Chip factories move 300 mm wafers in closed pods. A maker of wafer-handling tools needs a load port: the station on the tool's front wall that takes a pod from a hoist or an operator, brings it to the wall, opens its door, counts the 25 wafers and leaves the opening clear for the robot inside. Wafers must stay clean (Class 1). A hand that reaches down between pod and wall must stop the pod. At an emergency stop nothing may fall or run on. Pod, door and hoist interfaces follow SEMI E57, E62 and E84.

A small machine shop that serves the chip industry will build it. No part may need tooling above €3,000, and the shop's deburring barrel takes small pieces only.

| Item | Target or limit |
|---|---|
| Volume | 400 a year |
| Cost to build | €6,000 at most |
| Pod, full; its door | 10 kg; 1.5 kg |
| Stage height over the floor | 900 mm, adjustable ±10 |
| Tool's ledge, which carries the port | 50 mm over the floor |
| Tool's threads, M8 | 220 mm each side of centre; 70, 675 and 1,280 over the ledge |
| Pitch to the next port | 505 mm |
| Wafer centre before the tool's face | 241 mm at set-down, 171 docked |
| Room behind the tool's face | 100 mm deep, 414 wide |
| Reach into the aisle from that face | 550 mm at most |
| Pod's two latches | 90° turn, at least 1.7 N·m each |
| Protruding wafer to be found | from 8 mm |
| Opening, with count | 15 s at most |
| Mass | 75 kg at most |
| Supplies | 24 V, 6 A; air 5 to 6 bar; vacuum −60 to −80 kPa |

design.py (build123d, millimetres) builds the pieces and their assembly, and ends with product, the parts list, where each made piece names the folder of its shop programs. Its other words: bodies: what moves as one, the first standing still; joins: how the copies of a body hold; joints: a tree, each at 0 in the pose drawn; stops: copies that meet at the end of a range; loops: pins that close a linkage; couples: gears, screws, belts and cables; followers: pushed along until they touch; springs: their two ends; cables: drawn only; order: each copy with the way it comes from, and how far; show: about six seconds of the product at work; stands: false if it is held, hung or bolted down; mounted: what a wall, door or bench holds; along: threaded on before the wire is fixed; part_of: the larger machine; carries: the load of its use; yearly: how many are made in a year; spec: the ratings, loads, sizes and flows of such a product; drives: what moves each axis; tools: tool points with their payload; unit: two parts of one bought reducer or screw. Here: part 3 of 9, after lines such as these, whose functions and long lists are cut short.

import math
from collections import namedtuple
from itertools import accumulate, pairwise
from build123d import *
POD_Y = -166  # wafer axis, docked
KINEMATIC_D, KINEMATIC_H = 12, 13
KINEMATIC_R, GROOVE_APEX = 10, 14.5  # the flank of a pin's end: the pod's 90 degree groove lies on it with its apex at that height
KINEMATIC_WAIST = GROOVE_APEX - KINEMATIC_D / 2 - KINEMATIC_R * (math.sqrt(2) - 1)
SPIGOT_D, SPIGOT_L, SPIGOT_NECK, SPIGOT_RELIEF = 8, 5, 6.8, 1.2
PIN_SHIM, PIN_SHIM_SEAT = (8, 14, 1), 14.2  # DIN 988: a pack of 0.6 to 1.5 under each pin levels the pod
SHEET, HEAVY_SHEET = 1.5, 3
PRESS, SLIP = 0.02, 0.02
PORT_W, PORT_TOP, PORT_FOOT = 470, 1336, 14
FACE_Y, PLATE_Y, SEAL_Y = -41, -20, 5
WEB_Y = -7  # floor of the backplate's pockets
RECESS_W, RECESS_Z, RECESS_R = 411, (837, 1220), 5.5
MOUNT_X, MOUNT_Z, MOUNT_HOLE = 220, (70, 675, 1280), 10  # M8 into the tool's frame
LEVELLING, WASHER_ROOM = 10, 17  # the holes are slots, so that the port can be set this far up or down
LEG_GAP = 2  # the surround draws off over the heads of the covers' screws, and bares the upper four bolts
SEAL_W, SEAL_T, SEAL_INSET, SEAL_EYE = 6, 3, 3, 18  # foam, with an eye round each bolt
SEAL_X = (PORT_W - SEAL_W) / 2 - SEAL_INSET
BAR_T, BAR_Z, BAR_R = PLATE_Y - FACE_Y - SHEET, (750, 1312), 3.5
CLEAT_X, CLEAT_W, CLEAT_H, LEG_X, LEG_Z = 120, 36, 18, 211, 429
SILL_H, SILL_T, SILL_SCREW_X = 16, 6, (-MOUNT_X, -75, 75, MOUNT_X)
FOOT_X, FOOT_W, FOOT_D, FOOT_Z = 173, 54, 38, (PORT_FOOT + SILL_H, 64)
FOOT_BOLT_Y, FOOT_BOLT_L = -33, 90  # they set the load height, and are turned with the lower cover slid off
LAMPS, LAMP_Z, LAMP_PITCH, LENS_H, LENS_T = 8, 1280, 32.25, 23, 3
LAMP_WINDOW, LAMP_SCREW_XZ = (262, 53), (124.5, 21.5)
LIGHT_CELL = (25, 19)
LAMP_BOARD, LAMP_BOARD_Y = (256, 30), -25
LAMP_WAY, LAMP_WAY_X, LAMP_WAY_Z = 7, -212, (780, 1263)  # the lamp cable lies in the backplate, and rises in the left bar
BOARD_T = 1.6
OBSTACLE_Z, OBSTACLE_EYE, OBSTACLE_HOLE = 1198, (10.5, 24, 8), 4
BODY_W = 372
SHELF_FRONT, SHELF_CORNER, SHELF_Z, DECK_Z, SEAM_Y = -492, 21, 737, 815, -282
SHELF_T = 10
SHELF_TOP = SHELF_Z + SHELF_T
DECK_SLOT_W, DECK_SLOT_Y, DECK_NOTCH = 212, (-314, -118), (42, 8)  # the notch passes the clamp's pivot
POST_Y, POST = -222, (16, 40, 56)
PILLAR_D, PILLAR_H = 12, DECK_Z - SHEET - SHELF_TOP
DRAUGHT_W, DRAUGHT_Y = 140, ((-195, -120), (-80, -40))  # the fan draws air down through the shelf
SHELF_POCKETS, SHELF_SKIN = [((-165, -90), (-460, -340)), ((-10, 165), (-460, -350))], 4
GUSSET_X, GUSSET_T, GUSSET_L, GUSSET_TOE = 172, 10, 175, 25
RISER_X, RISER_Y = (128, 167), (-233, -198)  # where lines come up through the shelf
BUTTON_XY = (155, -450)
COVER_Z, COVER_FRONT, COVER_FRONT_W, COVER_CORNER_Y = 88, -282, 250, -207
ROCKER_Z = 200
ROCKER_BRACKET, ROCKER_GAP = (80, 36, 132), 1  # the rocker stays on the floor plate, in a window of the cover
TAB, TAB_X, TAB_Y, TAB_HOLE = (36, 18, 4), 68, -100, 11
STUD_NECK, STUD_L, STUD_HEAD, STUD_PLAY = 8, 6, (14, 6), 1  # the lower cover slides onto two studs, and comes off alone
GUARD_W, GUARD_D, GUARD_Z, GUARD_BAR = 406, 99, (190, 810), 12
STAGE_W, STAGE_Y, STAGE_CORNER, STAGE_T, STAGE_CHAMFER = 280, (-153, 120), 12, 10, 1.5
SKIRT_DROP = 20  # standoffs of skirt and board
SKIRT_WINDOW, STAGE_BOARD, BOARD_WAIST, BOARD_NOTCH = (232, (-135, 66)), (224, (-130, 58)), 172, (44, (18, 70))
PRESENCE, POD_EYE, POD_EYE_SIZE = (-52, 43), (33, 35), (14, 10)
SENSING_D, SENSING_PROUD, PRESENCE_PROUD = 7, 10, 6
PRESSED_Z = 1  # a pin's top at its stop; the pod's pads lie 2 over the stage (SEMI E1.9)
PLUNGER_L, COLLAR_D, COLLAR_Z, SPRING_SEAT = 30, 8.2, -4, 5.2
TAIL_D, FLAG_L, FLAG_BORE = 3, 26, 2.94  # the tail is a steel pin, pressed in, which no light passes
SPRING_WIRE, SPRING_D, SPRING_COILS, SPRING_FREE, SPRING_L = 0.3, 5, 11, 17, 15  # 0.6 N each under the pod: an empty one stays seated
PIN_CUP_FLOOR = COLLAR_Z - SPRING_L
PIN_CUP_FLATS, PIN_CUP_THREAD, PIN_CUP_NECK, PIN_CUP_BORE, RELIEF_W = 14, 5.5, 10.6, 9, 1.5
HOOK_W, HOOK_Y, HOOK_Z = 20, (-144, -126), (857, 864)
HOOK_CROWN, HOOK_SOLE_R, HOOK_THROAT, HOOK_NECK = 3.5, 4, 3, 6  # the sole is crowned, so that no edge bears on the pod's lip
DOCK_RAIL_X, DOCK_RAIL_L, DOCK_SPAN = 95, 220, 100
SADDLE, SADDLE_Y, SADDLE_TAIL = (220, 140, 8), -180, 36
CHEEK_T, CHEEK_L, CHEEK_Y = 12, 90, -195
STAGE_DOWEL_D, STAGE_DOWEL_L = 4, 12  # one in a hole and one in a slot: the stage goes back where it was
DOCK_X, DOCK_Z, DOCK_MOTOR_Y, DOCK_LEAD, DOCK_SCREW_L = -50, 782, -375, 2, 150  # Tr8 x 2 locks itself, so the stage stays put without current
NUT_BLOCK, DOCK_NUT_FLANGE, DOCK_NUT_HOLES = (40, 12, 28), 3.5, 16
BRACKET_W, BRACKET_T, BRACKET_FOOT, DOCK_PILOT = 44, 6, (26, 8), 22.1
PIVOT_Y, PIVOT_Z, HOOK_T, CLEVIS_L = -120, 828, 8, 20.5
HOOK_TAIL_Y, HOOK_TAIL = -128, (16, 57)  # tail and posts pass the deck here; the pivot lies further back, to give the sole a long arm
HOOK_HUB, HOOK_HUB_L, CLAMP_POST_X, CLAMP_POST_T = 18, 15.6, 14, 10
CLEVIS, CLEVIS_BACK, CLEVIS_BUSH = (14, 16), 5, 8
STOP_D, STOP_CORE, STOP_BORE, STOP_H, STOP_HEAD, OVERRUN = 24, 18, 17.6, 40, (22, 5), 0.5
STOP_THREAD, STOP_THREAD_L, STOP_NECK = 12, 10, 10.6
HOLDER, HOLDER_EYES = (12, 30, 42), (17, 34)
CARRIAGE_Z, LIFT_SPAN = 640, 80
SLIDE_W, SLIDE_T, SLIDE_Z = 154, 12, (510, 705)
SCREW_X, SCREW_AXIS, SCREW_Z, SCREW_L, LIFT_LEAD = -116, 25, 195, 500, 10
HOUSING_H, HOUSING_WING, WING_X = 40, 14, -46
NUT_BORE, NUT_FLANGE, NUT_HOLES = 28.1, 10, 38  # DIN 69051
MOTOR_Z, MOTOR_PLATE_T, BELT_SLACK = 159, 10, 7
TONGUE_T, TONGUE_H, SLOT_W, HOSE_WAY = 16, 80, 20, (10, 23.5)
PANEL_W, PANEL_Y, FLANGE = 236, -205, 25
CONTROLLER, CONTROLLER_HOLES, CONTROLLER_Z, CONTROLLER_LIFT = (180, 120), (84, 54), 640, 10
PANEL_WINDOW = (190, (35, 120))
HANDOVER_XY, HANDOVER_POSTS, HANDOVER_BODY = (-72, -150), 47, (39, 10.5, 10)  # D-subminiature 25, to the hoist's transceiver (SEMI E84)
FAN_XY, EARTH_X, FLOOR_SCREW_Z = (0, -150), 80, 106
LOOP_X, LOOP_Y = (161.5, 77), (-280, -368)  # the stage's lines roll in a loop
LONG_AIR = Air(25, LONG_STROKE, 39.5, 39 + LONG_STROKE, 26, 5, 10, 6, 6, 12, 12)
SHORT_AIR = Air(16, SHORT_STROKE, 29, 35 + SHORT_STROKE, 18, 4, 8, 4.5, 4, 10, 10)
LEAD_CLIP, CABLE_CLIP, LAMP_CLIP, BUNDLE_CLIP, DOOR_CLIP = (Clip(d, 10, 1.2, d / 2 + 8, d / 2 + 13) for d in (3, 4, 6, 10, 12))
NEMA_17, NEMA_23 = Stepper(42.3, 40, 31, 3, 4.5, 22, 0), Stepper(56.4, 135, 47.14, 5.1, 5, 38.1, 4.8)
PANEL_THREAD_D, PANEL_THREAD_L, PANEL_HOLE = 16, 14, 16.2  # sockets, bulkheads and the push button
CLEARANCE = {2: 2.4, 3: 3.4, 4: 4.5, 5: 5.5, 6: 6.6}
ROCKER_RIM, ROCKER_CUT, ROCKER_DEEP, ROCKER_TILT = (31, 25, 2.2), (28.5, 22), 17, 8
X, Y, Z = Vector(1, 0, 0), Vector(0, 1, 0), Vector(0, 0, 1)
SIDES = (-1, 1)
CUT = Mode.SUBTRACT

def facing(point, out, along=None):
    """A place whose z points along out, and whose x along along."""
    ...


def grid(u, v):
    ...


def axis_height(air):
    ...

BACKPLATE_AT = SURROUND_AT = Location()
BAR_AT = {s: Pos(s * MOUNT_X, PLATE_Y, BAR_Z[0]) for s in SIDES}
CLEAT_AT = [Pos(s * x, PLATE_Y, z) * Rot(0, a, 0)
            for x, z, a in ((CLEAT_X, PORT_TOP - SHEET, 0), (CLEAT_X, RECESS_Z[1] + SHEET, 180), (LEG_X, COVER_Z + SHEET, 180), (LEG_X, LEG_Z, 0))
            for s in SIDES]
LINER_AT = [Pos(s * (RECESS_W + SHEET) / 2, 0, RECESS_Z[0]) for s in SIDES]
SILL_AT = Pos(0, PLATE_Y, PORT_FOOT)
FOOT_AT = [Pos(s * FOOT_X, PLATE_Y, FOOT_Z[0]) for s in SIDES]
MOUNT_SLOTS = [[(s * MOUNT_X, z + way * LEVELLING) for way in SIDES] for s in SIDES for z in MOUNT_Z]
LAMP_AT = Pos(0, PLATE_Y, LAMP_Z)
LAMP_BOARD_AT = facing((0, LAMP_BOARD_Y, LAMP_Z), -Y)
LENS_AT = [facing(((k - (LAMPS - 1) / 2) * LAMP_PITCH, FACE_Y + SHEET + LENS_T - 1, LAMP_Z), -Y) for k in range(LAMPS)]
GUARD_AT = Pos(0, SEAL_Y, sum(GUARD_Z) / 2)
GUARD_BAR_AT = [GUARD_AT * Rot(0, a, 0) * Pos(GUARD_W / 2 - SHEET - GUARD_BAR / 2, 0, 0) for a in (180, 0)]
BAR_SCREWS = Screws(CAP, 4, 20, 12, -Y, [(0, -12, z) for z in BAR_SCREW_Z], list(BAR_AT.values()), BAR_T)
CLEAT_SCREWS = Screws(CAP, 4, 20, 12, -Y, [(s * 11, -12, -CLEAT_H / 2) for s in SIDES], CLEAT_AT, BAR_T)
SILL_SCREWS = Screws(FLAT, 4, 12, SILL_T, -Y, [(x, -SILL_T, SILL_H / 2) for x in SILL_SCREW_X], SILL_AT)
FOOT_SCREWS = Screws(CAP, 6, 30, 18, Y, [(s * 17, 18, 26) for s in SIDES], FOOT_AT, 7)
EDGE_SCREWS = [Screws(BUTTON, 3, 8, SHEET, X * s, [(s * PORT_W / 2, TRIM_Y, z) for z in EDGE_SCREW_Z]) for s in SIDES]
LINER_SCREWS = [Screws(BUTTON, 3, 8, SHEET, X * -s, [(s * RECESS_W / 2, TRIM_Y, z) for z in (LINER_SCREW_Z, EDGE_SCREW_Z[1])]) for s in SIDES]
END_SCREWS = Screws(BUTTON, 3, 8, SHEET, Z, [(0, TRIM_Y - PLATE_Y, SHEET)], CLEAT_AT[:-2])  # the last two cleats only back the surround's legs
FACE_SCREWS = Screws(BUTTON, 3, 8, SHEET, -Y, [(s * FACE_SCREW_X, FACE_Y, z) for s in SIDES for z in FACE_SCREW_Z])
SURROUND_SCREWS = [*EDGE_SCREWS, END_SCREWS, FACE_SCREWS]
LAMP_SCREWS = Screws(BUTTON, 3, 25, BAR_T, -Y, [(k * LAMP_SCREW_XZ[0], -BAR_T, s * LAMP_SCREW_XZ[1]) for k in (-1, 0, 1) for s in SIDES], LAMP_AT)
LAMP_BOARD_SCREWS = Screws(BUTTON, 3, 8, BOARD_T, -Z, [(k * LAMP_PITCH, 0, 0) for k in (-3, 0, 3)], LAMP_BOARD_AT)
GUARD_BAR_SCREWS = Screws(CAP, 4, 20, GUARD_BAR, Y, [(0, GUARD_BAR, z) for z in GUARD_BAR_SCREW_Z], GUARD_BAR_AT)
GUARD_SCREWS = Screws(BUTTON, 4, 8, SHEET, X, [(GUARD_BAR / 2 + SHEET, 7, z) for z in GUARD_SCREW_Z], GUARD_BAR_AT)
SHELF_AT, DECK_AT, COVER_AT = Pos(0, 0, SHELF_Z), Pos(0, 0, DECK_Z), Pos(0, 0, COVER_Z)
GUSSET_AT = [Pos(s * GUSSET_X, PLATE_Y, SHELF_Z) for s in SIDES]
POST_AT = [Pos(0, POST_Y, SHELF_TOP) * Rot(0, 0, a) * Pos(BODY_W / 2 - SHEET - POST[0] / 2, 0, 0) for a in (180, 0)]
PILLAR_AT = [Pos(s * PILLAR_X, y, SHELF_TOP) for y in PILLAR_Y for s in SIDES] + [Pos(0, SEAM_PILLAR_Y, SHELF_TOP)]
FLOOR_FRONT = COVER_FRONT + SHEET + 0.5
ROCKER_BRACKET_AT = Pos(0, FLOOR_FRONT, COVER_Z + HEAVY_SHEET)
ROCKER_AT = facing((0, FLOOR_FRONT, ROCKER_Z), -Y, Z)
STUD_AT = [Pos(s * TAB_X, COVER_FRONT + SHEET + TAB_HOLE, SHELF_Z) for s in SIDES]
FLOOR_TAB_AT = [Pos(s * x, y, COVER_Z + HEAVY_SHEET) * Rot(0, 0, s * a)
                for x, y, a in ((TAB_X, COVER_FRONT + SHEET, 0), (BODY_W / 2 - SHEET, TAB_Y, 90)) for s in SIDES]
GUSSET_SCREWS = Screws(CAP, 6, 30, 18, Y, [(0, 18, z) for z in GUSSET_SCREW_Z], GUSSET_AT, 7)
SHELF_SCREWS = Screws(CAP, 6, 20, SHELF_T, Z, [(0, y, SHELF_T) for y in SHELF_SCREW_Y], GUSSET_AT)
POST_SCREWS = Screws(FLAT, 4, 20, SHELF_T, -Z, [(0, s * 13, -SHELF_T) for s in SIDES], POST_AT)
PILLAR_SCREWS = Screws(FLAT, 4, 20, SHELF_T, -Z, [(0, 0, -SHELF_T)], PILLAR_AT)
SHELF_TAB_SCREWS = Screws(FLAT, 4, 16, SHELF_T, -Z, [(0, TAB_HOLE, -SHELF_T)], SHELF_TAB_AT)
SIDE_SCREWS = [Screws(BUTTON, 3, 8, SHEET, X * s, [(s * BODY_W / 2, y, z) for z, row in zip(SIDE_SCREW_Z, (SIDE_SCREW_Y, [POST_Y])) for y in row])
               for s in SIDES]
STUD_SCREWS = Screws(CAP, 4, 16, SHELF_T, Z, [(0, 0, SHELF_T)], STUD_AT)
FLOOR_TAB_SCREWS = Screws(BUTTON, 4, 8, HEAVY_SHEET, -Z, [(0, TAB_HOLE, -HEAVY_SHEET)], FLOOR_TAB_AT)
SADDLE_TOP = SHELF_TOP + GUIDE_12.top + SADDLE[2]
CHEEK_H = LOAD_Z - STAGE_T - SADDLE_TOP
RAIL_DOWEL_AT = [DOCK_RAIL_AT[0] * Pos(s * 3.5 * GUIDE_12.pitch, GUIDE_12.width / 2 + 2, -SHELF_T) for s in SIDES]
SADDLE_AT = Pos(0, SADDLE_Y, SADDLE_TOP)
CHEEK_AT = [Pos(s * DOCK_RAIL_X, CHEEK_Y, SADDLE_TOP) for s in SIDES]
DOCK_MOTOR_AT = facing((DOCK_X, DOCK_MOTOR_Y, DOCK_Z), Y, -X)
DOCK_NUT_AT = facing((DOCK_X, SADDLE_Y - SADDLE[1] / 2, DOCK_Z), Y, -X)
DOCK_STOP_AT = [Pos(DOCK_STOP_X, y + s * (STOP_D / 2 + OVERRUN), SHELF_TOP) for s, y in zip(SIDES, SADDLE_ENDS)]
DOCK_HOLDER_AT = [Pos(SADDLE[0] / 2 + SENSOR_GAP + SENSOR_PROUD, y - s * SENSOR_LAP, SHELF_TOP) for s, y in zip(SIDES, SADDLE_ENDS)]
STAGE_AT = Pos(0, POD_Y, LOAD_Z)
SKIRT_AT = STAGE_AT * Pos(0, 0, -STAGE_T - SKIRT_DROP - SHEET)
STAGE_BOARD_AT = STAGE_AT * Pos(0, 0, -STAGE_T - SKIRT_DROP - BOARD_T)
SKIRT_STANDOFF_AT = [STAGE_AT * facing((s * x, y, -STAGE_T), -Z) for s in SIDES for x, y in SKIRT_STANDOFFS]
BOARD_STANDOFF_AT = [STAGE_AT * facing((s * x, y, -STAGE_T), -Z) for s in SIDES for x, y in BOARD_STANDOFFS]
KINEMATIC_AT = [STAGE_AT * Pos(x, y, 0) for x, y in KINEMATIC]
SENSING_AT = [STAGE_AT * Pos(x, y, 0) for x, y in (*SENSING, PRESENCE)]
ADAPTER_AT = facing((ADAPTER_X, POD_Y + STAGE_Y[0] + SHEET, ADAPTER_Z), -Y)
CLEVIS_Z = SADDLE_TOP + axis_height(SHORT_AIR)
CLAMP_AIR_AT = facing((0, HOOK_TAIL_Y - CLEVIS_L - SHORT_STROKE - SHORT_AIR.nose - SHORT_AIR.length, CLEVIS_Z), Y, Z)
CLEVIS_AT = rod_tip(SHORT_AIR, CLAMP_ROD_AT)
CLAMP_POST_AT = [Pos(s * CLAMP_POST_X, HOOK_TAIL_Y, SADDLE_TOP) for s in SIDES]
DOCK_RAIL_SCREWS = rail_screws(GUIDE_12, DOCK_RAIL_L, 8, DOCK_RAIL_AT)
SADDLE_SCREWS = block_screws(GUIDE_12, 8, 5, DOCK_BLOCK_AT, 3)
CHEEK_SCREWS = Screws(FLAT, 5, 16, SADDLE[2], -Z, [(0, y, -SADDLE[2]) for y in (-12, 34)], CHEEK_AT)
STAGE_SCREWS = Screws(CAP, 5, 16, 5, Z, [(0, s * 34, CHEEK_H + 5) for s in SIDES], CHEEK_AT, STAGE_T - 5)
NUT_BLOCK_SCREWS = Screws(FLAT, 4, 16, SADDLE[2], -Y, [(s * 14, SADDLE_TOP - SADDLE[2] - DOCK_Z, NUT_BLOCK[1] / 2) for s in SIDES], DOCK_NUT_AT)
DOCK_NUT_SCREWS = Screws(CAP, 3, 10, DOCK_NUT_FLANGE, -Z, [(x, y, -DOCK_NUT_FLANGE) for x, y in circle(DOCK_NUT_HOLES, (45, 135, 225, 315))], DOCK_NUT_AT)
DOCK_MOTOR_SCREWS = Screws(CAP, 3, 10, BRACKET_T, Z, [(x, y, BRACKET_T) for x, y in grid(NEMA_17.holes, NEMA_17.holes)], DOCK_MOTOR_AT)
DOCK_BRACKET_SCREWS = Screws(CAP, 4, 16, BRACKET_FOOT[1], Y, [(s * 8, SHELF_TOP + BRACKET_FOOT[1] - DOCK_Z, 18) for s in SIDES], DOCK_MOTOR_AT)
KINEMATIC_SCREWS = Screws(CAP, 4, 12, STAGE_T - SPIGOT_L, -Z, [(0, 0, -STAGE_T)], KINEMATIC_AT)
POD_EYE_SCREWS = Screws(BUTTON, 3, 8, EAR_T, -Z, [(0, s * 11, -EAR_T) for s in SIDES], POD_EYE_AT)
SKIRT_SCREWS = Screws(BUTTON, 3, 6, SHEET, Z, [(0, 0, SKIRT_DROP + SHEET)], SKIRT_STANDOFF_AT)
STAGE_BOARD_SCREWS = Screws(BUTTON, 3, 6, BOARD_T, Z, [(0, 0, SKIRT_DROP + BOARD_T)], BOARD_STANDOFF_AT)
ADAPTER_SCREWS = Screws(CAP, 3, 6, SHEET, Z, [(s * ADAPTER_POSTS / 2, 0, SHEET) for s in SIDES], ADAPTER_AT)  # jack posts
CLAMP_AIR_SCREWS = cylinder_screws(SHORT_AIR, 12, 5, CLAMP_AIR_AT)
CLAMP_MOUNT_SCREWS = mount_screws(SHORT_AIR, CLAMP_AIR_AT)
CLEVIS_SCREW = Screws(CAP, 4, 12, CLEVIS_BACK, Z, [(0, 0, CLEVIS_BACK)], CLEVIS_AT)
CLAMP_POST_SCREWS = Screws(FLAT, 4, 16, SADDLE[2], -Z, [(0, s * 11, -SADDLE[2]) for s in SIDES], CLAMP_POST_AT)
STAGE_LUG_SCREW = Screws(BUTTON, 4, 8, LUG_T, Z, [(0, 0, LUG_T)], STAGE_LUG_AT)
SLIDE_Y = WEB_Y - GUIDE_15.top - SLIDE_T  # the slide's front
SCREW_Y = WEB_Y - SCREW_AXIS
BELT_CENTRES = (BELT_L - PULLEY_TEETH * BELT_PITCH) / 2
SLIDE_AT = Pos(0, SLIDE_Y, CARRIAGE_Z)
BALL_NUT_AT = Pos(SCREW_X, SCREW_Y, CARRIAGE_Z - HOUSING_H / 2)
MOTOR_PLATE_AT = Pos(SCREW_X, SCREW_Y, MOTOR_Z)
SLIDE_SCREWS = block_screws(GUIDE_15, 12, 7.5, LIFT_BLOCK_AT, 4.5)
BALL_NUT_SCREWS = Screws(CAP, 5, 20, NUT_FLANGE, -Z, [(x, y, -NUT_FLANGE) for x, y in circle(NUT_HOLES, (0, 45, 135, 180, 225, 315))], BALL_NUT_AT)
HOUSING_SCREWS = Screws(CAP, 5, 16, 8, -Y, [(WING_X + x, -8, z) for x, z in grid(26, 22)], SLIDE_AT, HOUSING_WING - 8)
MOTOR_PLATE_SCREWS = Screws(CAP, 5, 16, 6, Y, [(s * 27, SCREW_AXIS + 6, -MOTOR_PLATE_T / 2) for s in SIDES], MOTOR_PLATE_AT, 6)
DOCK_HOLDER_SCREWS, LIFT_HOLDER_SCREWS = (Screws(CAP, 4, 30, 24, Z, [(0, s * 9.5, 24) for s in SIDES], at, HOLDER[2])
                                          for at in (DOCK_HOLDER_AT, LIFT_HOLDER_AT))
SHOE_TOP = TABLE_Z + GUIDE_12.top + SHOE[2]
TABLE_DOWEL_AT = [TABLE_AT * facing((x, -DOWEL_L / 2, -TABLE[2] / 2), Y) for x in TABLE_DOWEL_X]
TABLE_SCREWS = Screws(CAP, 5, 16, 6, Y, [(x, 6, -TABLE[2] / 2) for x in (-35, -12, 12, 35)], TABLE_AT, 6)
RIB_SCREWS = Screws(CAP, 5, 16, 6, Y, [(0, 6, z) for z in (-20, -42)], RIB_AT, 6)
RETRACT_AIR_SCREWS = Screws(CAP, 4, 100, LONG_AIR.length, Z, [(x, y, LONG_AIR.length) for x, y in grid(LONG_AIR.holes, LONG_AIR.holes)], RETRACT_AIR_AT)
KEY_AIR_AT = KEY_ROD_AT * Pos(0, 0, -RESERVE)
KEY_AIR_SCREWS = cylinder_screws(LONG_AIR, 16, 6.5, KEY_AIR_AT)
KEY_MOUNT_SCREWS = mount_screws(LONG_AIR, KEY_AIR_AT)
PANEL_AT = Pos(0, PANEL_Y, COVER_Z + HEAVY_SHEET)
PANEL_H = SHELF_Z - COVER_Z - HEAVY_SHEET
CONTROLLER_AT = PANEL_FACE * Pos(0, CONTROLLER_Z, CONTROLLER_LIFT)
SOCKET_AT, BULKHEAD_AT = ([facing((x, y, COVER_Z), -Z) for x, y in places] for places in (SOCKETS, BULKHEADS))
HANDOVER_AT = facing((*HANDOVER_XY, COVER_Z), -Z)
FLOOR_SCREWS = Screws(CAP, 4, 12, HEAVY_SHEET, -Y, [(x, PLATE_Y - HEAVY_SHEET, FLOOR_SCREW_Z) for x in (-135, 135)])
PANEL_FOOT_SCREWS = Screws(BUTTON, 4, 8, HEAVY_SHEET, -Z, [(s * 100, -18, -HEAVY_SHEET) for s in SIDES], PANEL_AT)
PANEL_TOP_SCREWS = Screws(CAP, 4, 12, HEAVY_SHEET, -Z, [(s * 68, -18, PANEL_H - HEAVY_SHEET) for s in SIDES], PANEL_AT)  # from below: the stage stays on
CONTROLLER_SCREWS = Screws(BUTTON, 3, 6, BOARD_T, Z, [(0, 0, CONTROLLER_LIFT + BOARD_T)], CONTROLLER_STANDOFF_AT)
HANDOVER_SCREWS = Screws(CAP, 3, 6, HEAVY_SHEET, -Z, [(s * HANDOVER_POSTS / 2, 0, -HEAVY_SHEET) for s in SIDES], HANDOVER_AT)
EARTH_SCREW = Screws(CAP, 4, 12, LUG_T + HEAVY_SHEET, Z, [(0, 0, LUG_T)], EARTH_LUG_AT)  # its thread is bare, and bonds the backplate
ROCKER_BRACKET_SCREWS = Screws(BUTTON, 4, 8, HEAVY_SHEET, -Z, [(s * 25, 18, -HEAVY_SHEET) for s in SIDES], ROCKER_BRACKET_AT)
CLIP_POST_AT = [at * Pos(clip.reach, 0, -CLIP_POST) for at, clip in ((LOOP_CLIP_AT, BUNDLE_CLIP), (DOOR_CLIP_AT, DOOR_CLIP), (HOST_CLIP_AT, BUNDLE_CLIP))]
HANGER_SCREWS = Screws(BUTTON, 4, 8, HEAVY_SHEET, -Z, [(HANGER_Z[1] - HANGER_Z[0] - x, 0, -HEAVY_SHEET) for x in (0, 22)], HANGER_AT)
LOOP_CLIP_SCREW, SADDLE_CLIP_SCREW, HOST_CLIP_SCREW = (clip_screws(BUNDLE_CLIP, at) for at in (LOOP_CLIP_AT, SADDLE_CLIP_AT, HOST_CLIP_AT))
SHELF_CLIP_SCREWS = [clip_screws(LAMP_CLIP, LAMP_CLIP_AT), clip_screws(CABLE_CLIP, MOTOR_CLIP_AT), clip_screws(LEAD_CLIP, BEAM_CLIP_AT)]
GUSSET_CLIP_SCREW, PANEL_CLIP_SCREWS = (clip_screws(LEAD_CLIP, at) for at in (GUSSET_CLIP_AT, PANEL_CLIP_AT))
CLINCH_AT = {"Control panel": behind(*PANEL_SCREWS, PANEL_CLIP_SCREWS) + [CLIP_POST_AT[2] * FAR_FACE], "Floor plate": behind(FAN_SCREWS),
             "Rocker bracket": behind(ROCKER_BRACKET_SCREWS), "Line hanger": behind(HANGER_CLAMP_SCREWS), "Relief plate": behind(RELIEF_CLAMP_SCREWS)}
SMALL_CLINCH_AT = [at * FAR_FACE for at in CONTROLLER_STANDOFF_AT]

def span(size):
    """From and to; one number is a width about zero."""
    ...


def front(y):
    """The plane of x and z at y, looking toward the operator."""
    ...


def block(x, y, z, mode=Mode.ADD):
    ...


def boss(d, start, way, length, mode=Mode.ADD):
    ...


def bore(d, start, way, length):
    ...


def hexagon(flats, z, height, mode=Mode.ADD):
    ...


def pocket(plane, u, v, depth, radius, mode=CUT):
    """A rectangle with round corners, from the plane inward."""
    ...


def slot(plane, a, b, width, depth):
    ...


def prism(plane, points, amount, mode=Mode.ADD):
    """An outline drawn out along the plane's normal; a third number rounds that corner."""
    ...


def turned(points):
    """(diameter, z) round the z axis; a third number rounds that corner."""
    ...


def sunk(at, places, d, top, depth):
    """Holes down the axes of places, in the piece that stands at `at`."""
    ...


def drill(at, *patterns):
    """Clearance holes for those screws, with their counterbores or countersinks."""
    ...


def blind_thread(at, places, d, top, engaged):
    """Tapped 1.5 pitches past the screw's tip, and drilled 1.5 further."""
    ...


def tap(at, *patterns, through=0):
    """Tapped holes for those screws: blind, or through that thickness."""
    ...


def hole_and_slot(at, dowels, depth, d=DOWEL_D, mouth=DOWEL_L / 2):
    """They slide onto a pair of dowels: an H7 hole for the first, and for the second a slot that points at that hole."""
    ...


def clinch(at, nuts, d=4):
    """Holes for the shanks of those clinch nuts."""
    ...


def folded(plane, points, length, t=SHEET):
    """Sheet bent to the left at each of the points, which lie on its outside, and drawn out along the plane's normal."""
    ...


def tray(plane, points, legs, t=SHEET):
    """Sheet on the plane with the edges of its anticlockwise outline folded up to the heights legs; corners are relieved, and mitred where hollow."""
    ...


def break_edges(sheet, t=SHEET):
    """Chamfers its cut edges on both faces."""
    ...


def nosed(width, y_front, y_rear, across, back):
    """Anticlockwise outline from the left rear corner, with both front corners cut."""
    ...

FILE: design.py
def make_right_bar():
    outer, inner, step = PORT_W / 2 - SHEET - MOUNT_X, RECESS_W / 2 + SHEET - MOUNT_X, BODY_W / 2 + LEG_GAP - MOUNT_X
    ledge, top = RECESS_Z[0] - BAR_Z[0], BAR_Z[1] - BAR_Z[0]
    with BuildPart() as bar:
        prism(front(0), [(step, 0), (outer, 0), (outer, top), (inner, top), (inner, ledge, BAR_R), (step, ledge)], BAR_T)
        chamfer(bar.faces().sort_by(Axis.Y)[0].edges().filter_by(Axis.Z).sort_by(Axis.X)[::2], 1.5)  # clears the surround's bends
        for a, b in (((-8, 45), (-8, 502)), ((-8, 499), (-18, 515))):
            slot(front(-LAMP_WAY), a, b, LAMP_WAY, LAMP_WAY)  # way of the lamp cable
        slot(front(-BAR_T), *((0, z - BAR_Z[0]) for _, z in MOUNT_SLOTS[-1]), WASHER_ROOM, BAR_T)
        drill(BAR_AT[1], BAR_SCREWS)
        tap(BAR_AT[1], EDGE_SCREWS[1], LINER_SCREWS[1], FACE_SCREWS)
    return bar.part


def make_left_bar():
    right = make_right_bar()
    with BuildPart() as bar:
        mirror(right, about=Plane.YZ)
    return bar.part


def make_cleat():
    with BuildPart() as cleat:
        block(CLEAT_W, (-BAR_T, 0), (-CLEAT_H, 0))
        chamfer(cleat.edges().filter_by(Axis.X).group_by(Axis.Z)[-1].sort_by(Axis.Y)[0], 1.5)
        drill(CLEAT_AT[0], CLEAT_SCREWS)
        tap(CLEAT_AT[0], END_SCREWS)
    return cleat.part


def make_surround(deburred=True):
    leg, deep = BODY_W / 2 + LEG_GAP, PLATE_Y - FACE_Y - 0.5
    half = [(RECESS_W / 2, RECESS_Z[1]), (RECESS_W / 2, RECESS_Z[0]), (leg, RECESS_Z[0]), (leg, COVER_Z), (PORT_W / 2, COVER_Z), (PORT_W / 2, PORT_TOP)]
    outline = half + [(-x, z) for x, z in half[::-1]]
    with BuildPart() as surround:
        tray(Plane((0, FACE_Y, 0), x_dir=-X, z_dir=Y), outline, [0, 0, 0, deep, deep, deep, deep, deep, 0, 0, 0, deep])
        pocket(front(FACE_Y), LAMP_WINDOW[0], (LAMP_Z - LAMP_WINDOW[1] / 2, LAMP_Z + LAMP_WINDOW[1] / 2), SHEET, 2)
        drill(SURROUND_AT, *SURROUND_SCREWS)
        if deburred:
            break_edges(surround)
    return surround.part


def make_recess_liner(deburred=True):
    high = RECESS_Z[1] - RECESS_Z[0]
    with BuildPart() as liner:
        block(SHEET, (FACE_Y + SHEET + 0.5, PLATE_Y - 0.5), (BAR_R, high - 0.5))
        block(SHEET, (PLATE_Y - 0.5, -0.5), (RECESS_R, high - RECESS_R))
        bore(OBSTACLE_HOLE, (-SHEET / 2, WEB_Y - OBSTACLE_EYE[2] / 2, OBSTACLE_Z - RECESS_Z[0]), X, SHEET)  # for the obstacle beam
        drill(LINER_AT[0], LINER_SCREWS[0])
        if deburred:
            break_edges(liner)
    return liner.part


def make_sill():
    with BuildPart() as sill:
        block(PORT_W, (-SILL_T, 0), (0, SILL_H))
        drill(SILL_AT, SILL_SCREWS)
    return sill.part


def make_foot_bracket():
    high = FOOT_Z[1] - FOOT_Z[0]
    with BuildPart() as bracket:
        block(FOOT_W, (8 - FOOT_D, 0), (0, high))
        chamfer(bracket.edges().filter_by(Axis.Z).group_by(Axis.Y)[0], 4)
        block(FOOT_W + 6, (-FOOT_D, 0), (0, 10))
        bore(12, (0, FOOT_BOLT_Y - PLATE_Y, 0), Z, high)  # M12
        tap(FOOT_AT[0], FOOT_SCREWS)
    return bracket.part


def make_side_seal():
    with BuildPart() as strip:
        with BuildSketch():
            Rectangle(PORT_TOP - PORT_FOOT - 2 * SEAL_INSET, SEAL_W)
            with Locations(*((z - MOUNT_Z[1], MOUNT_X - SEAL_X) for z in MOUNT_Z)):
                SlotCenterToCenter(2 * LEVELLING, SEAL_EYE)
                SlotCenterToCenter(2 * LEVELLING, MOUNT_HOLE, mode=CUT)
        extrude(amount=SEAL_T)
    return strip.part


def make_end_seal():
    with BuildPart() as strip:
        block(2 * SEAL_X - SEAL_W, SEAL_W, (0, SEAL_T))
    return strip.part


def make_lamp_housing():
    with BuildPart() as housing:
        pocket(front(-BAR_T), LAMP_WINDOW[0] + 8, LAMP_WINDOW[1] + 5, BAR_T, 3, Mode.ADD)
        pocket(front(-BAR_T), LAMPS * LAMP_PITCH + 0.2, LENS_H + 0.2, LENS_T - 1, 1)  # seat of the lenses
        pocket(front(LAMP_BOARD_Y - BOARD_T - PLATE_Y), LAMP_BOARD[0] + 4, LAMP_BOARD[1] + 4, BAR_T, 4)
        for at in LENS_AT:
            pocket(front(-BAR_T), [at.position.X + x for x in span(LIGHT_CELL[0])], LIGHT_CELL[1], BAR_T, 4)  # light cells
        drill(LAMP_AT, LAMP_SCREWS)
        tap(LAMP_AT, LAMP_BOARD_SCREWS)
    return housing.part


def make_lens():
    with BuildPart() as lens:
        with BuildSketch():
            RectangleRounded(LAMP_PITCH - 0.25, LENS_H, 1)
        extrude(amount=LENS_T)
    return lens.part


def make_lamp_board():
    with BuildPart() as board:
        with BuildSketch():
            RectangleRounded(*LAMP_BOARD, 3)
        extrude(amount=BOARD_T)
        drill(LAMP_BOARD_AT, LAMP_BOARD_SCREWS)
    return board.part


def make_guard_bar():
    with BuildPart() as bar:
        block(GUARD_BAR, (0, GUARD_BAR), GUARD_Z[1] - GUARD_Z[0])
        drill(GUARD_BAR_AT[0], GUARD_BAR_SCREWS)
        tap(GUARD_BAR_AT[0], GUARD_SCREWS, through=GUARD_BAR)
    return bar.part


def make_rear_guard(deburred=True):
    high, half = GUARD_Z[1] - GUARD_Z[0], GUARD_W / 2
    with BuildPart() as guard:
        folded(Plane.XY.offset(-high / 2), [(half, 0.5), (half, GUARD_D), (-half, GUARD_D), (-half, 0.5)], high)  # open above and below, for the clean air
        drill(GUARD_AT, GUARD_SCREWS)
        if deburred:
            break_edges(guard)
    return guard.part


# ---- Shelf and covers
def make_gusset():
    with BuildPart() as gusset:
        prism(Plane.YZ.offset(-GUSSET_T / 2), [(0, 0), (-GUSSET_L, 0), (-GUSSET_L, -GUSSET_TOE), (-GUSSET_TOE, -GUSSET_L), (0, -GUSSET_L)], GUSSET_T)
        tap(GUSSET_AT[0], GUSSET_SCREWS, SHELF_SCREWS)
        tap(GUSSET_AT[1], HANGER_SCREWS, GUSSET_CLIP_SCREW, through=GUSSET_T)
    return gusset.part


def make_shelf_plate():
    top = Plane.XY.offset(SHELF_T)
    with BuildPart() as plate:
        prism(Plane.XY, nosed(BODY_W - 2 * SHEET, SHELF_FRONT + 2, PLATE_Y, SHELF_CORNER, SHELF_CORNER), SHELF_T)
        for y in DRAUGHT_Y:
            pocket(top, DRAUGHT_W, y, SHELF_T, 10)
        for s in SIDES:
            pocket(top, [s * x for x in RISER_X], RISER_Y, SHELF_T, 5)  # ways of cables and tubes
        for x, y in SHELF_POCKETS:
            pocket(top, x, y, SHELF_T - SHELF_SKIN, 10)  # lightening
        bore(5, (0, PLATE_Y, SHELF_T / 2), -Y, 11)
        drill(SHELF_AT, SHELF_SCREWS, POST_SCREWS, PILLAR_SCREWS, STUD_SCREWS, SHELF_TAB_SCREWS)
        tap(SHELF_AT, *SIDE_SCREWS)
        tap(SHELF_AT, DOCK_RAIL_SCREWS, DOCK_BRACKET_SCREWS, DOCK_HOLDER_SCREWS, PANEL_TOP_SCREWS, *SHELF_CLIP_SCREWS, through=SHELF_T)
        sunk(SHELF_AT, DOCK_STOP_AT, STOP_THREAD, 0, SHELF_T)  # M12 x 1
        sunk(SHELF_AT, CLIP_POST_AT[:1], 4, 0, SHELF_T)  # M4
        sunk(SHELF_AT, RAIL_DOWEL_AT, 4 - PRESS, SHELF_T, SHELF_T)
    return plate.part


def make_shelf_post():
    with BuildPart() as post:
        block(POST[0], POST[1], (0, POST[2]))
        tap(POST_AT[0], POST_SCREWS, SIDE_SCREWS[0])
    return post.part


def make_deck_pillar():
    with BuildPart() as pillar:
        boss(PILLAR_D, (0, 0, 0), Z, PILLAR_H)
        tap(PILLAR_AT[0], PILLAR_SCREWS)
    return pillar.part


def make_front_shelf_cover(deburred=True):
    """Draws off forward from under the stage, after two screws at its sides and two under its nose."""
    high = DECK_Z - SHELF_Z
    with BuildPart() as cover:
        tray(Plane((0, 0, 0), x_dir=-X, z_dir=-Z), nosed(BODY_W, SHELF_FRONT, SEAM_Y - 0.25, SHELF_CORNER, SHELF_CORNER), [high] * 5 + [0])
        pocket(Plane.XY, DECK_SLOT_W, DECK_SLOT_Y, SHEET, 3)
        bore(PANEL_HOLE, (*BUTTON_XY, 0), -Z, SHEET)
        drill(DECK_AT, *SIDE_SCREWS)
        if deburred:
            break_edges(cover)
    return cover.part


def make_right_shelf_cover(deburred=True):
    """The rear cover is in halves, whose seam lies behind the stage. With the stage undocked, each draws 25 forward and then off sideways."""
    half, low = BODY_W / 2, SHELF_Z - DECK_Z
    with BuildPart() as cover:
        folded(front(PLATE_Y - 0.5), [(half, low), (half, 0), (0.25, 0)], PLATE_Y - SEAM_Y - 0.75)
        pocket(Plane.XY, DECK_SLOT_W, DECK_SLOT_Y, SHEET, 3)
        pocket(Plane.XY, DECK_NOTCH[0], (SEAM_Y, DECK_SLOT_Y[1] + DECK_NOTCH[1]), SHEET, 2)
        drill(DECK_AT, SIDE_SCREWS[1])
        if deburred:
            break_edges(cover)
    return cover.part


def make_left_shelf_cover(deburred=True):
    right = make_right_shelf_cover(deburred)
    with BuildPart() as cover:
        mirror(right, about=Plane.YZ)
    return cover.part


def make_lower_cover(deburred=True):
    with BuildPart() as cover:
        folded(Plane.XY, nosed(BODY_W, COVER_FRONT, PLATE_Y - 0.5, (BODY_W - COVER_FRONT_W) / 2, COVER_CORNER_Y - COVER_FRONT), SHELF_Z - COVER_Z - STUD_PLAY)
        window = Plane(facing((0, COVER_FRONT, ROCKER_Z - COVER_Z), -Y, Z))
        pocket(window, ROCKER_RIM[0] + 2 * ROCKER_GAP, ROCKER_RIM[1] + 2 * ROCKER_GAP, SHEET, 1.5)
        if deburred:
            break_edges(cover)
    return cover.part


def make_rocker_bracket():
    wide, foot, high = ROCKER_BRACKET
    with BuildPart() as bracket:
        folded(Plane.YZ.offset(-wide / 2), [(0, high), (0, 0), (foot, 0)], wide, HEAVY_SHEET)
        fillet(bracket.edges().filter_by(Axis.Y).group_by(Axis.Z)[-1], 8)
        with Locations(ROCKER_BRACKET_AT.inverse() * ROCKER_AT):
            Box(ROCKER_CUT[0] + 0.2, ROCKER_CUT[1], 2 * HEAVY_SHEET, mode=CUT)  # 0.2 longer, as the switch asks in thick sheet
        clinch(ROCKER_BRACKET_AT, CLINCH_AT["Rocker bracket"])
    return bracket.part


def make_cover_tab():
    with BuildPart() as tab:
        block(TAB[0], (0, TAB[1]), (0, TAB[2]))
        fillet(tab.edges().filter_by(Axis.Z).group_by(Axis.Y)[-1], 4)
        tap(FLOOR_TAB_AT[0], FLOOR_TAB_SCREWS, through=TAB[2])
    return tab.part


def make_cover_fork():
    side, mouth, gap = TAB[0] / 2, TAB[1] + 4, (STUD_NECK + STUD_PLAY) / 2
    with BuildPart() as fork:
        prism(Plane.XY, [(-side, 0), (side, 0), (side, mouth, 4), (-side, mouth, 4)], TAB[2])
        slot(Plane.XY.offset(TAB[2]), (0, TAB_HOLE - 1), (0, mouth), 2 * gap, TAB[2])
        chamfer(fork.edges().filter_by(Axis.Z).sort_by_distance((0, mouth, 0))[:2], 3)  # lead-in
    return fork.part


def make_cover_stud():
    neck, (head, high) = -STUD_L, STUD_HEAD
    with BuildPart() as stud:
        turned([(0, neck - high), (head, neck - high), (head, neck - 1), (head - 2, neck), (STUD_NECK, neck), (STUD_NECK, 0), (0, 0)])
        tap(STUD_AT[0], STUD_SCREWS)
    return stud.part

def make_floor_plate(deburred=True):
    t, gap = HEAVY_SHEET, FLOOR_FRONT - COVER_FRONT
    with BuildPart() as plate:
        prism(Plane.XY, nosed(BODY_W - 2 * gap, FLOOR_FRONT, -62, (BODY_W - COVER_FRONT_W) / 2, COVER_CORNER_Y - COVER_FRONT), t)
        folded(Plane.YZ.offset(-155), [(-62, 0), (PLATE_Y, 0), (PLATE_Y, FLANGE)], 310, t)
        with BuildSketch(Plane((*FAN_XY, 0))):  # the fan's grille
            for k in range(-3, 4):
                with Locations((0, 7.5 * k)):
                    SlotOverall(56 - 2.5 * k * k, 4)
        extrude(amount=t, mode=CUT)
        sunk(COVER_AT, SOCKET_AT + BULKHEAD_AT, PANEL_HOLE, 0, t)
        sunk(COVER_AT, FLOOR_TAB_SCREWS.places, 5, 0, t)  # wide, for the welded tabs
        pocket(Plane(COVER_AT.inverse() * HANDOVER_AT), HANDOVER_BODY[0] + 0.6, HANDOVER_BODY[1] + 0.6, t, 2)
        drill(COVER_AT, FLOOR_SCREWS, EARTH_SCREW, PANEL_FOOT_SCREWS, ROCKER_BRACKET_SCREWS, HANDOVER_SCREWS)
        clinch(COVER_AT, CLINCH_AT["Floor plate"])
        if deburred:
            break_edges(plate, t)
    return plate.part


def make_control_panel():
    t = HEAVY_SHEET
    with BuildPart() as panel:
        folded(Plane.YZ.offset(-PANEL_W / 2), [(-FLANGE, 0), (0, 0), (0, PANEL_H), (-FLANGE, PANEL_H)], PANEL_W, t)
        pocket(front(-t), *PANEL_WINDOW, t, 7)  # way of cables and tubes
        drill(PANEL_AT, PANEL_TOP_SCREWS)
        clinch(PANEL_AT, CLINCH_AT["Control panel"])
        clinch(PANEL_AT, SMALL_CLINCH_AT, 3)
    return panel.part


def make_controller_board():
    with BuildPart() as board:
        with BuildSketch():
            RectangleRounded(*CONTROLLER, 3)
        extrude(amount=BOARD_T)
        drill(CONTROLLER_AT, CONTROLLER_SCREWS)
    return board.part


# ---- Dock and stage
def make_dock_saddle():
    side, end, left, right = SADDLE[0] / 2, SADDLE[1] / 2, LOOP_X[1] - BUNDLE_CLIP.end - 1, LOOP_X[1] + 4
    with BuildPart() as saddle:
        seat = [(left, -end, 8.5), (left, -end - SADDLE_TAIL, 3), (right, -end - SADDLE_TAIL, 3), (right, -end, 8.5)]  # for the clip of the stage's lines
        prism(Plane.XY, [(side, -end), (side, end), (-side, end), (-side, -end), *seat], -SADDLE[2])
        drill(SADDLE_AT, SADDLE_SCREWS, CHEEK_SCREWS, NUT_BLOCK_SCREWS, CLAMP_POST_SCREWS)
        tap(SADDLE_AT, CLAMP_MOUNT_SCREWS, SADDLE_CLIP_SCREW, through=SADDLE[2])
    return saddle.part


def make_stage_cheek():
    with BuildPart() as cheek:
        block(CHEEK_T, CHEEK_L, (0, CHEEK_H))
        bore(STAGE_DOWEL_D - PRESS, (0, 0, CHEEK_H), -Z, STAGE_DOWEL_L / 2 + 0.5)
        tap(CHEEK_AT[0], CHEEK_SCREWS, STAGE_SCREWS)
        tap(CHEEK_AT[1], STAGE_LUG_SCREW, through=CHEEK_T)
    return cheek.part


def make_nut_block():
    with BuildPart() as holder:
        block(NUT_BLOCK[0], NUT_BLOCK[2], (0, NUT_BLOCK[1]))
        bore(10.4, (0, 0, 0), Z, NUT_BLOCK[1])
        tap(DOCK_NUT_AT, NUT_BLOCK_SCREWS, DOCK_NUT_SCREWS)
    return holder.part


def make_dock_bracket():
    foot, top, (toe, high) = SHELF_TOP - DOCK_Z, BRACKET_W / 2, BRACKET_FOOT
    with BuildPart() as bracket:
        prism(Plane.YZ.offset(-top), [(top, 0), (top, BRACKET_T), (foot + high, BRACKET_T, 8.5), (foot + high, toe), (foot, toe), (foot, 0)], BRACKET_W)
        bore(DOCK_PILOT, (0, 0, 0), Z, BRACKET_T)  # NEMA 17
        drill(DOCK_MOTOR_AT, DOCK_MOTOR_SCREWS, DOCK_BRACKET_SCREWS)
    return bracket.part


def make_stop_post():
    """Solid, and screwed down on its shoulder by M12 x 1, for a blow of 2 kN; its head keeps the sleeve on."""
    tip = -STOP_THREAD_L
    with BuildPart() as post:
        turned([(0, tip), (STOP_NECK, tip), (STOP_THREAD, tip + 0.7), (STOP_THREAD, -RELIEF_W), (STOP_NECK, -RELIEF_W), (STOP_NECK, 0),
                (STOP_CORE, 0), (STOP_CORE, STOP_H), (0, STOP_H)])
        hexagon(STOP_HEAD[0], STOP_H, STOP_HEAD[1])
    return post.part


def make_stop_sleeve():
    with BuildPart() as sleeve:
        boss(STOP_D, (0, 0, 0), Z, STOP_H)
        bore(STOP_BORE, (0, 0, 0), Z, STOP_H)
    return sleeve.part


def make_sensor_holder():
    with BuildPart() as holder:
        block(HOLDER[0], HOLDER[1], (0, HOLDER[2]))
        for eye in HOLDER_EYES:
            bore(8, (-HOLDER[0] / 2, 0, eye), X, HOLDER[0])  # M8 x 1
        drill(DOCK_HOLDER_AT[0], DOCK_HOLDER_SCREWS)
    return holder.part


def make_stage_plate():
    dowel_y, deep = CHEEK_Y - POD_Y, STAGE_DOWEL_L / 2 + 1
    with BuildPart() as plate:
        prism(Plane.XY, nosed(STAGE_W, *STAGE_Y, STAGE_CORNER, STAGE_CORNER), -STAGE_T)
        chamfer(plate.faces().sort_by(Axis.Z)[-1].edges(), STAGE_CHAMFER)
        pocket(Plane.XY, HOOK_W + 3, (HOOK_Y[0] - POD_Y - 3, HOOK_Y[1] - POD_Y + 13), STAGE_T, 3)
        pocket(Plane((*POD_EYE, 0)), POD_EYE_SIZE[0] + 0.4, POD_EYE_SIZE[1] + 0.4, STAGE_T, 3)
        sunk(STAGE_AT, KINEMATIC_AT, SPIGOT_D, 0, SPIGOT_L + 0.5)
        sunk(STAGE_AT, KINEMATIC_AT, PIN_SHIM_SEAT, 0, PIN_SHIM[2])
        bore(STAGE_DOWEL_D, (-DOCK_RAIL_X, dowel_y, -STAGE_T), Z, deep)  # H7
        slot(Plane.XY.offset(deep - STAGE_T), *((DOCK_RAIL_X + s, dowel_y) for s in SIDES), STAGE_DOWEL_D + SLIP, deep)
        sunk(STAGE_AT, SENSING_AT, SENSING_D + 0.2, 0, STAGE_T)
        sunk(STAGE_AT, SENSING_AT, 12, COLLAR_Z + 2, STAGE_T)  # M12 x 1
        blind_thread(STAGE_AT, SKIRT_STANDOFF_AT + BOARD_STANDOFF_AT, 3, 0, 6)
        drill(STAGE_AT, STAGE_SCREWS, KINEMATIC_SCREWS)
        tap(STAGE_AT, POD_EYE_SCREWS)
    return plate.part


def make_stage_skirt(deburred=True):
    with BuildPart() as skirt:
        tray(Plane.XY, nosed(STAGE_W, *STAGE_Y, STAGE_CORNER, STAGE_CORNER), [SKIRT_DROP + SHEET - 0.5] * 6)
        pocket(Plane.XY.offset(SHEET), *SKIRT_WINDOW, SHEET, 5)
        pocket(Plane(SKIRT_AT.inverse() * ADAPTER_AT).offset(SHEET), 25.5, 9, SHEET, 1.5)
        drill(SKIRT_AT, SKIRT_SCREWS, ADAPTER_SCREWS)
        if deburred:
            break_edges(skirt)
    return skirt.part


def make_stage_board():
    top = Plane.XY.offset(BOARD_T)
    with BuildPart() as board:
        pocket(top, *STAGE_BOARD, BOARD_T, 3, Mode.ADD)
        for s in SIDES:
            pocket(top, (s * BOARD_WAIST / 2, s * STAGE_W), [CHEEK_Y - POD_Y + y for y in span(CHEEK_L + 4)], BOARD_T, 2)  # round the cheeks
        pocket(top, *BOARD_NOTCH, BOARD_T, 2)  # round the clamp
        drill(STAGE_BOARD_AT, STAGE_BOARD_SCREWS)
    return board.part


def make_kinematic_pin(stock=0):
    """With that stock on the faces that are ground."""
    d, head, top = SPIGOT_D - SLIP + 2 * stock, KINEMATIC_D + 2 * stock, KINEMATIC_H + stock
    with BuildPart() as pin:
        turned([(0, -SPIGOT_L), (d - 1, -SPIGOT_L), (d, 0.5 - SPIGOT_L), (d, -SPIGOT_RELIEF), (SPIGOT_NECK, -SPIGOT_RELIEF, 0.5), (SPIGOT_NECK, 0, 0.5),
                (head, 0), (head, KINEMATIC_WAIST), (0, KINEMATIC_WAIST)])
        with BuildSketch(Plane.XZ):
            with Locations((KINEMATIC_D / 2 - KINEMATIC_R, KINEMATIC_WAIST)):
                Circle(KINEMATIC_R + stock)
            with Locations((0, KINEMATIC_WAIST)):
                Rectangle(head, top - KINEMATIC_WAIST, align=Align.MIN, mode=Mode.INTERSECT)
        revolve(axis=Axis.Z)
        tap(KINEMATIC_AT[0], KINEMATIC_SCREWS)
    return pin.part


def flag_floor(proud):
    return proud - PLUNGER_L + FLAG_L + 1


def plunger(proud):
    """Its flag breaks a light gate on the stage board 2.5 before the pod is down; the collar's skirt centres the spring, and stops on the step in the cup."""
    stop = COLLAR_Z - SENSING_PROUD + proud - PRESSED_Z
    with BuildPart() as pin:
        turned([(0, stop), (COLLAR_D, stop), (COLLAR_D, COLLAR_Z + 2), (SENSING_D, COLLAR_Z + 2), (SENSING_D, proud, 2), (0, proud)])
        bore(SPRING_SEAT, (0, 0, stop), Z, COLLAR_Z - stop)
        bore(FLAG_BORE, (0, 0, stop), Z, flag_floor(proud) - stop)
    return pin.part


def make_sensing_pin():
    return plunger(SENSING_PROUD)


def make_presence_pin():
    return plunger(PRESENCE_PROUD)


def make_pin_cup():
    floor, neck, top = PIN_CUP_FLOOR, RELIEF_W - STAGE_T, PIN_CUP_THREAD - STAGE_T
    with BuildPart() as cup:
        hexagon(PIN_CUP_FLATS, floor - 2, -STAGE_T - floor + 2)
        turned([(0, -STAGE_T), (PIN_CUP_NECK, -STAGE_T), (PIN_CUP_NECK, neck), (12, neck), (12, top - 0.7), (PIN_CUP_NECK, top), (0, top)])  # M12 x 1
        bore(PIN_CUP_BORE, (0, 0, COLLAR_Z), -Z, SENSING_PROUD)
        bore(SPRING_D + 0.5, (0, 0, floor), Z, SPRING_L)
        bore(TAIL_D + 0.2, (0, 0, floor), -Z, 2)
    return cup.part


def make_pin_spring():
    with BuildPart() as spring:
        boss(SPRING_D, (0, 0, 0), Z, SPRING_L)
        bore(SPRING_D - 2 * SPRING_WIRE, (0, 0, 0), Z, SPRING_L)
    return spring.part


def make_clamp_hook():
    """The claw passes over the pod's lip and comes down on it: on a lip 7.5 to 9 over the stage the piston stalls short of its end, with 139 to 166 N at the sole."""
    nose, back, tail = (y - PIVOT_Y for y in (*HOOK_Y, HOOK_TAIL_Y))
    under, top = (z - PIVOT_Z for z in HOOK_Z)
    crown, neck, roof = nose + HOOK_CROWN, back - HOOK_NECK, under + HOOK_THROAT
    apex = under - HOOK_SOLE_R * (math.sqrt(2) - 1)  # of the sole's flanks, which rise at 45 degrees
    fore, aft, foot = tail - HOOK_TAIL[0] / 2, tail + HOOK_TAIL[0] / 2, -HOOK_TAIL[1]
    with BuildPart() as hook:
        with BuildSketch(Plane.YZ) as outline:
            Circle(HOOK_HUB / 2)
            Polygon((fore, foot), (aft, foot), (aft, 0), (back, roof), (back, roof + 1), (neck - 3, roof + 1), (neck - 3, roof), (neck, roof), (neck, 8), (fore, -4),
                    align=None)
            for y, z, radius in ((aft, -HOOK_HUB / 2, 6.5), (aft, HOOK_HUB / 2, 6.5), (neck, 8, 6.5), (neck, roof, 2.6), (fore, foot, 2), (aft, foot, 2)):
                fillet(outline.vertices().sort_by_distance((y, z, 0))[0], radius)
        extrude(amount=HOOK_T / 2, both=True)
        slot(Plane.YZ.offset(HOOK_T / 2), (tail, CLEVIS_Z - PIVOT_Z + 1), (tail, foot - 3), CLEVIS_BUSH + 0.1, HOOK_T)
        prism(Plane.YZ.offset(-HOOK_W / 2),
              [(back, roof), (back, top, 2), (nose, top, 3), (nose, apex + HOOK_CROWN), (crown, apex, HOOK_SOLE_R), (crown + roof - apex, roof, 2.6)], HOOK_W)
        boss(HOOK_HUB, (-HOOK_HUB_L / 2, 0, 0), X, HOOK_HUB_L)
        bore(8, (-HOOK_HUB_L / 2, 0, 0), X, HOOK_HUB_L)  # H7, for the bushes
    return hook.part


def make_clamp_post():
    high, lean = PIVOT_Z - SADDLE_TOP, PIVOT_Y - HOOK_TAIL_Y
    head = [(8, high - 12, 5.5), (8 + lean, high - 5, 5), (8 + lean, high + 8, 5), (-2, high + 8, 5), (-8, high - 8)]  # leans over the deck
    with BuildPart() as post:
        prism(Plane.YZ.offset(-CLAMP_POST_T / 2), [(-16, 0), (16, 0), (16, 16), (8, 38), *head, (-8, 38), (-16, 16)], CLAMP_POST_T)
        bore(6 - PRESS, (-CLAMP_POST_T / 2, lean, high), X, CLAMP_POST_T)
        tap(CLAMP_POST_AT[0], CLAMP_POST_SCREWS)
    return post.part


def make_clevis():
    (high, wide), tip = CLEVIS, CLEVIS_L + CLEVIS[0] / 2
    with BuildPart() as clevis:
        block(high, wide, (0, tip))
        fillet(clevis.edges().filter_by(Axis.Y).group_by(Axis.Z)[-1], 5)
        block(high, HOOK_T + 0.4, (CLEVIS_BACK, tip), CUT)
        bore(6 - PRESS, (0, -wide / 2, CLEVIS_L), Y, wide)
        drill(CLEVIS_AT, CLEVIS_SCREW)
    return clevis.part


def cylinder_mount(air, at, *patterns):
    with BuildPart() as mount:
        block((-axis_height(air), axis_height(air) - 0.5), 2 * axis_height(air) + 22, (-air.mount_t, 0))
        drill(at, *patterns)
    return mount.part


def make_short_cylinder_mount():
    return cylinder_mount(SHORT_AIR, CLAMP_AIR_AT, CLAMP_AIR_SCREWS, CLAMP_MOUNT_SCREWS)


def make_key_cylinder_mount():
    return cylinder_mount(LONG_AIR, KEY_AIR_AT, KEY_AIR_SCREWS, KEY_MOUNT_SCREWS)


# ---- Lift and retract slide
def make_lift_slide():
    with BuildPart() as slide:
        block(SLIDE_W, (0, SLIDE_T), [z - CARRIAGE_Z for z in SLIDE_Z])
        pocket(front(0), SLOT_W, (SHOE_TOP - CARRIAGE_Z - 4, SHOE_TOP + TONGUE_H - CARRIAGE_Z + 4), SLIDE_T, 4.5)
        drill(SLIDE_AT, SLIDE_SCREWS, TABLE_SCREWS, RIB_SCREWS)
        hole_and_slot(SLIDE_AT, TABLE_DOWEL_AT, SLIDE_T)
        tap(SLIDE_AT, HOUSING_SCREWS, RETRACT_AIR_SCREWS, through=SLIDE_T)
    return slide.part


def make_nut_housing():
    seat, side = SLIDE_Y - SCREW_Y, -SLIDE_W / 2 - SCREW_X - 9
    with BuildPart() as housing:
        prism(Plane.XY, [(-26, 20), (-26, seat - HOUSING_WING), (90, seat - HOUSING_WING), (90, seat), (side, seat, 8.5), (side, 20)], HOUSING_H)
        bore(NUT_BORE, (0, 0, 0), Z, HOUSING_H)
        drill(BALL_NUT_AT, HOUSING_SCREWS)
        tap(BALL_NUT_AT, BALL_NUT_SCREWS)
    return housing.part


def make_motor_plate():
    with BuildPart() as plate:
        block(72, (SCREW_AXIS, -BELT_CENTRES - 33), (-MOTOR_PLATE_T, 0))
        slot(Plane.XY, (0, 0), (0, SCREW_AXIS), 30, MOTOR_PLATE_T)
        # NEMA 23, slotted to tension the belt, and to slip it over a pulley's flange
        for x, y, width in [(0, 0, NEMA_23.pilot + 0.1), *((x, y, CLEARANCE[5]) for x, y in grid(NEMA_23.holes, NEMA_23.holes))]:
            slot(Plane.XY, (x, y - BELT_CENTRES - 1), (x, y - BELT_CENTRES + BELT_SLACK), width, MOTOR_PLATE_T)
        tap(MOTOR_PLATE_AT, MOTOR_PLATE_SCREWS)
    return plate.part
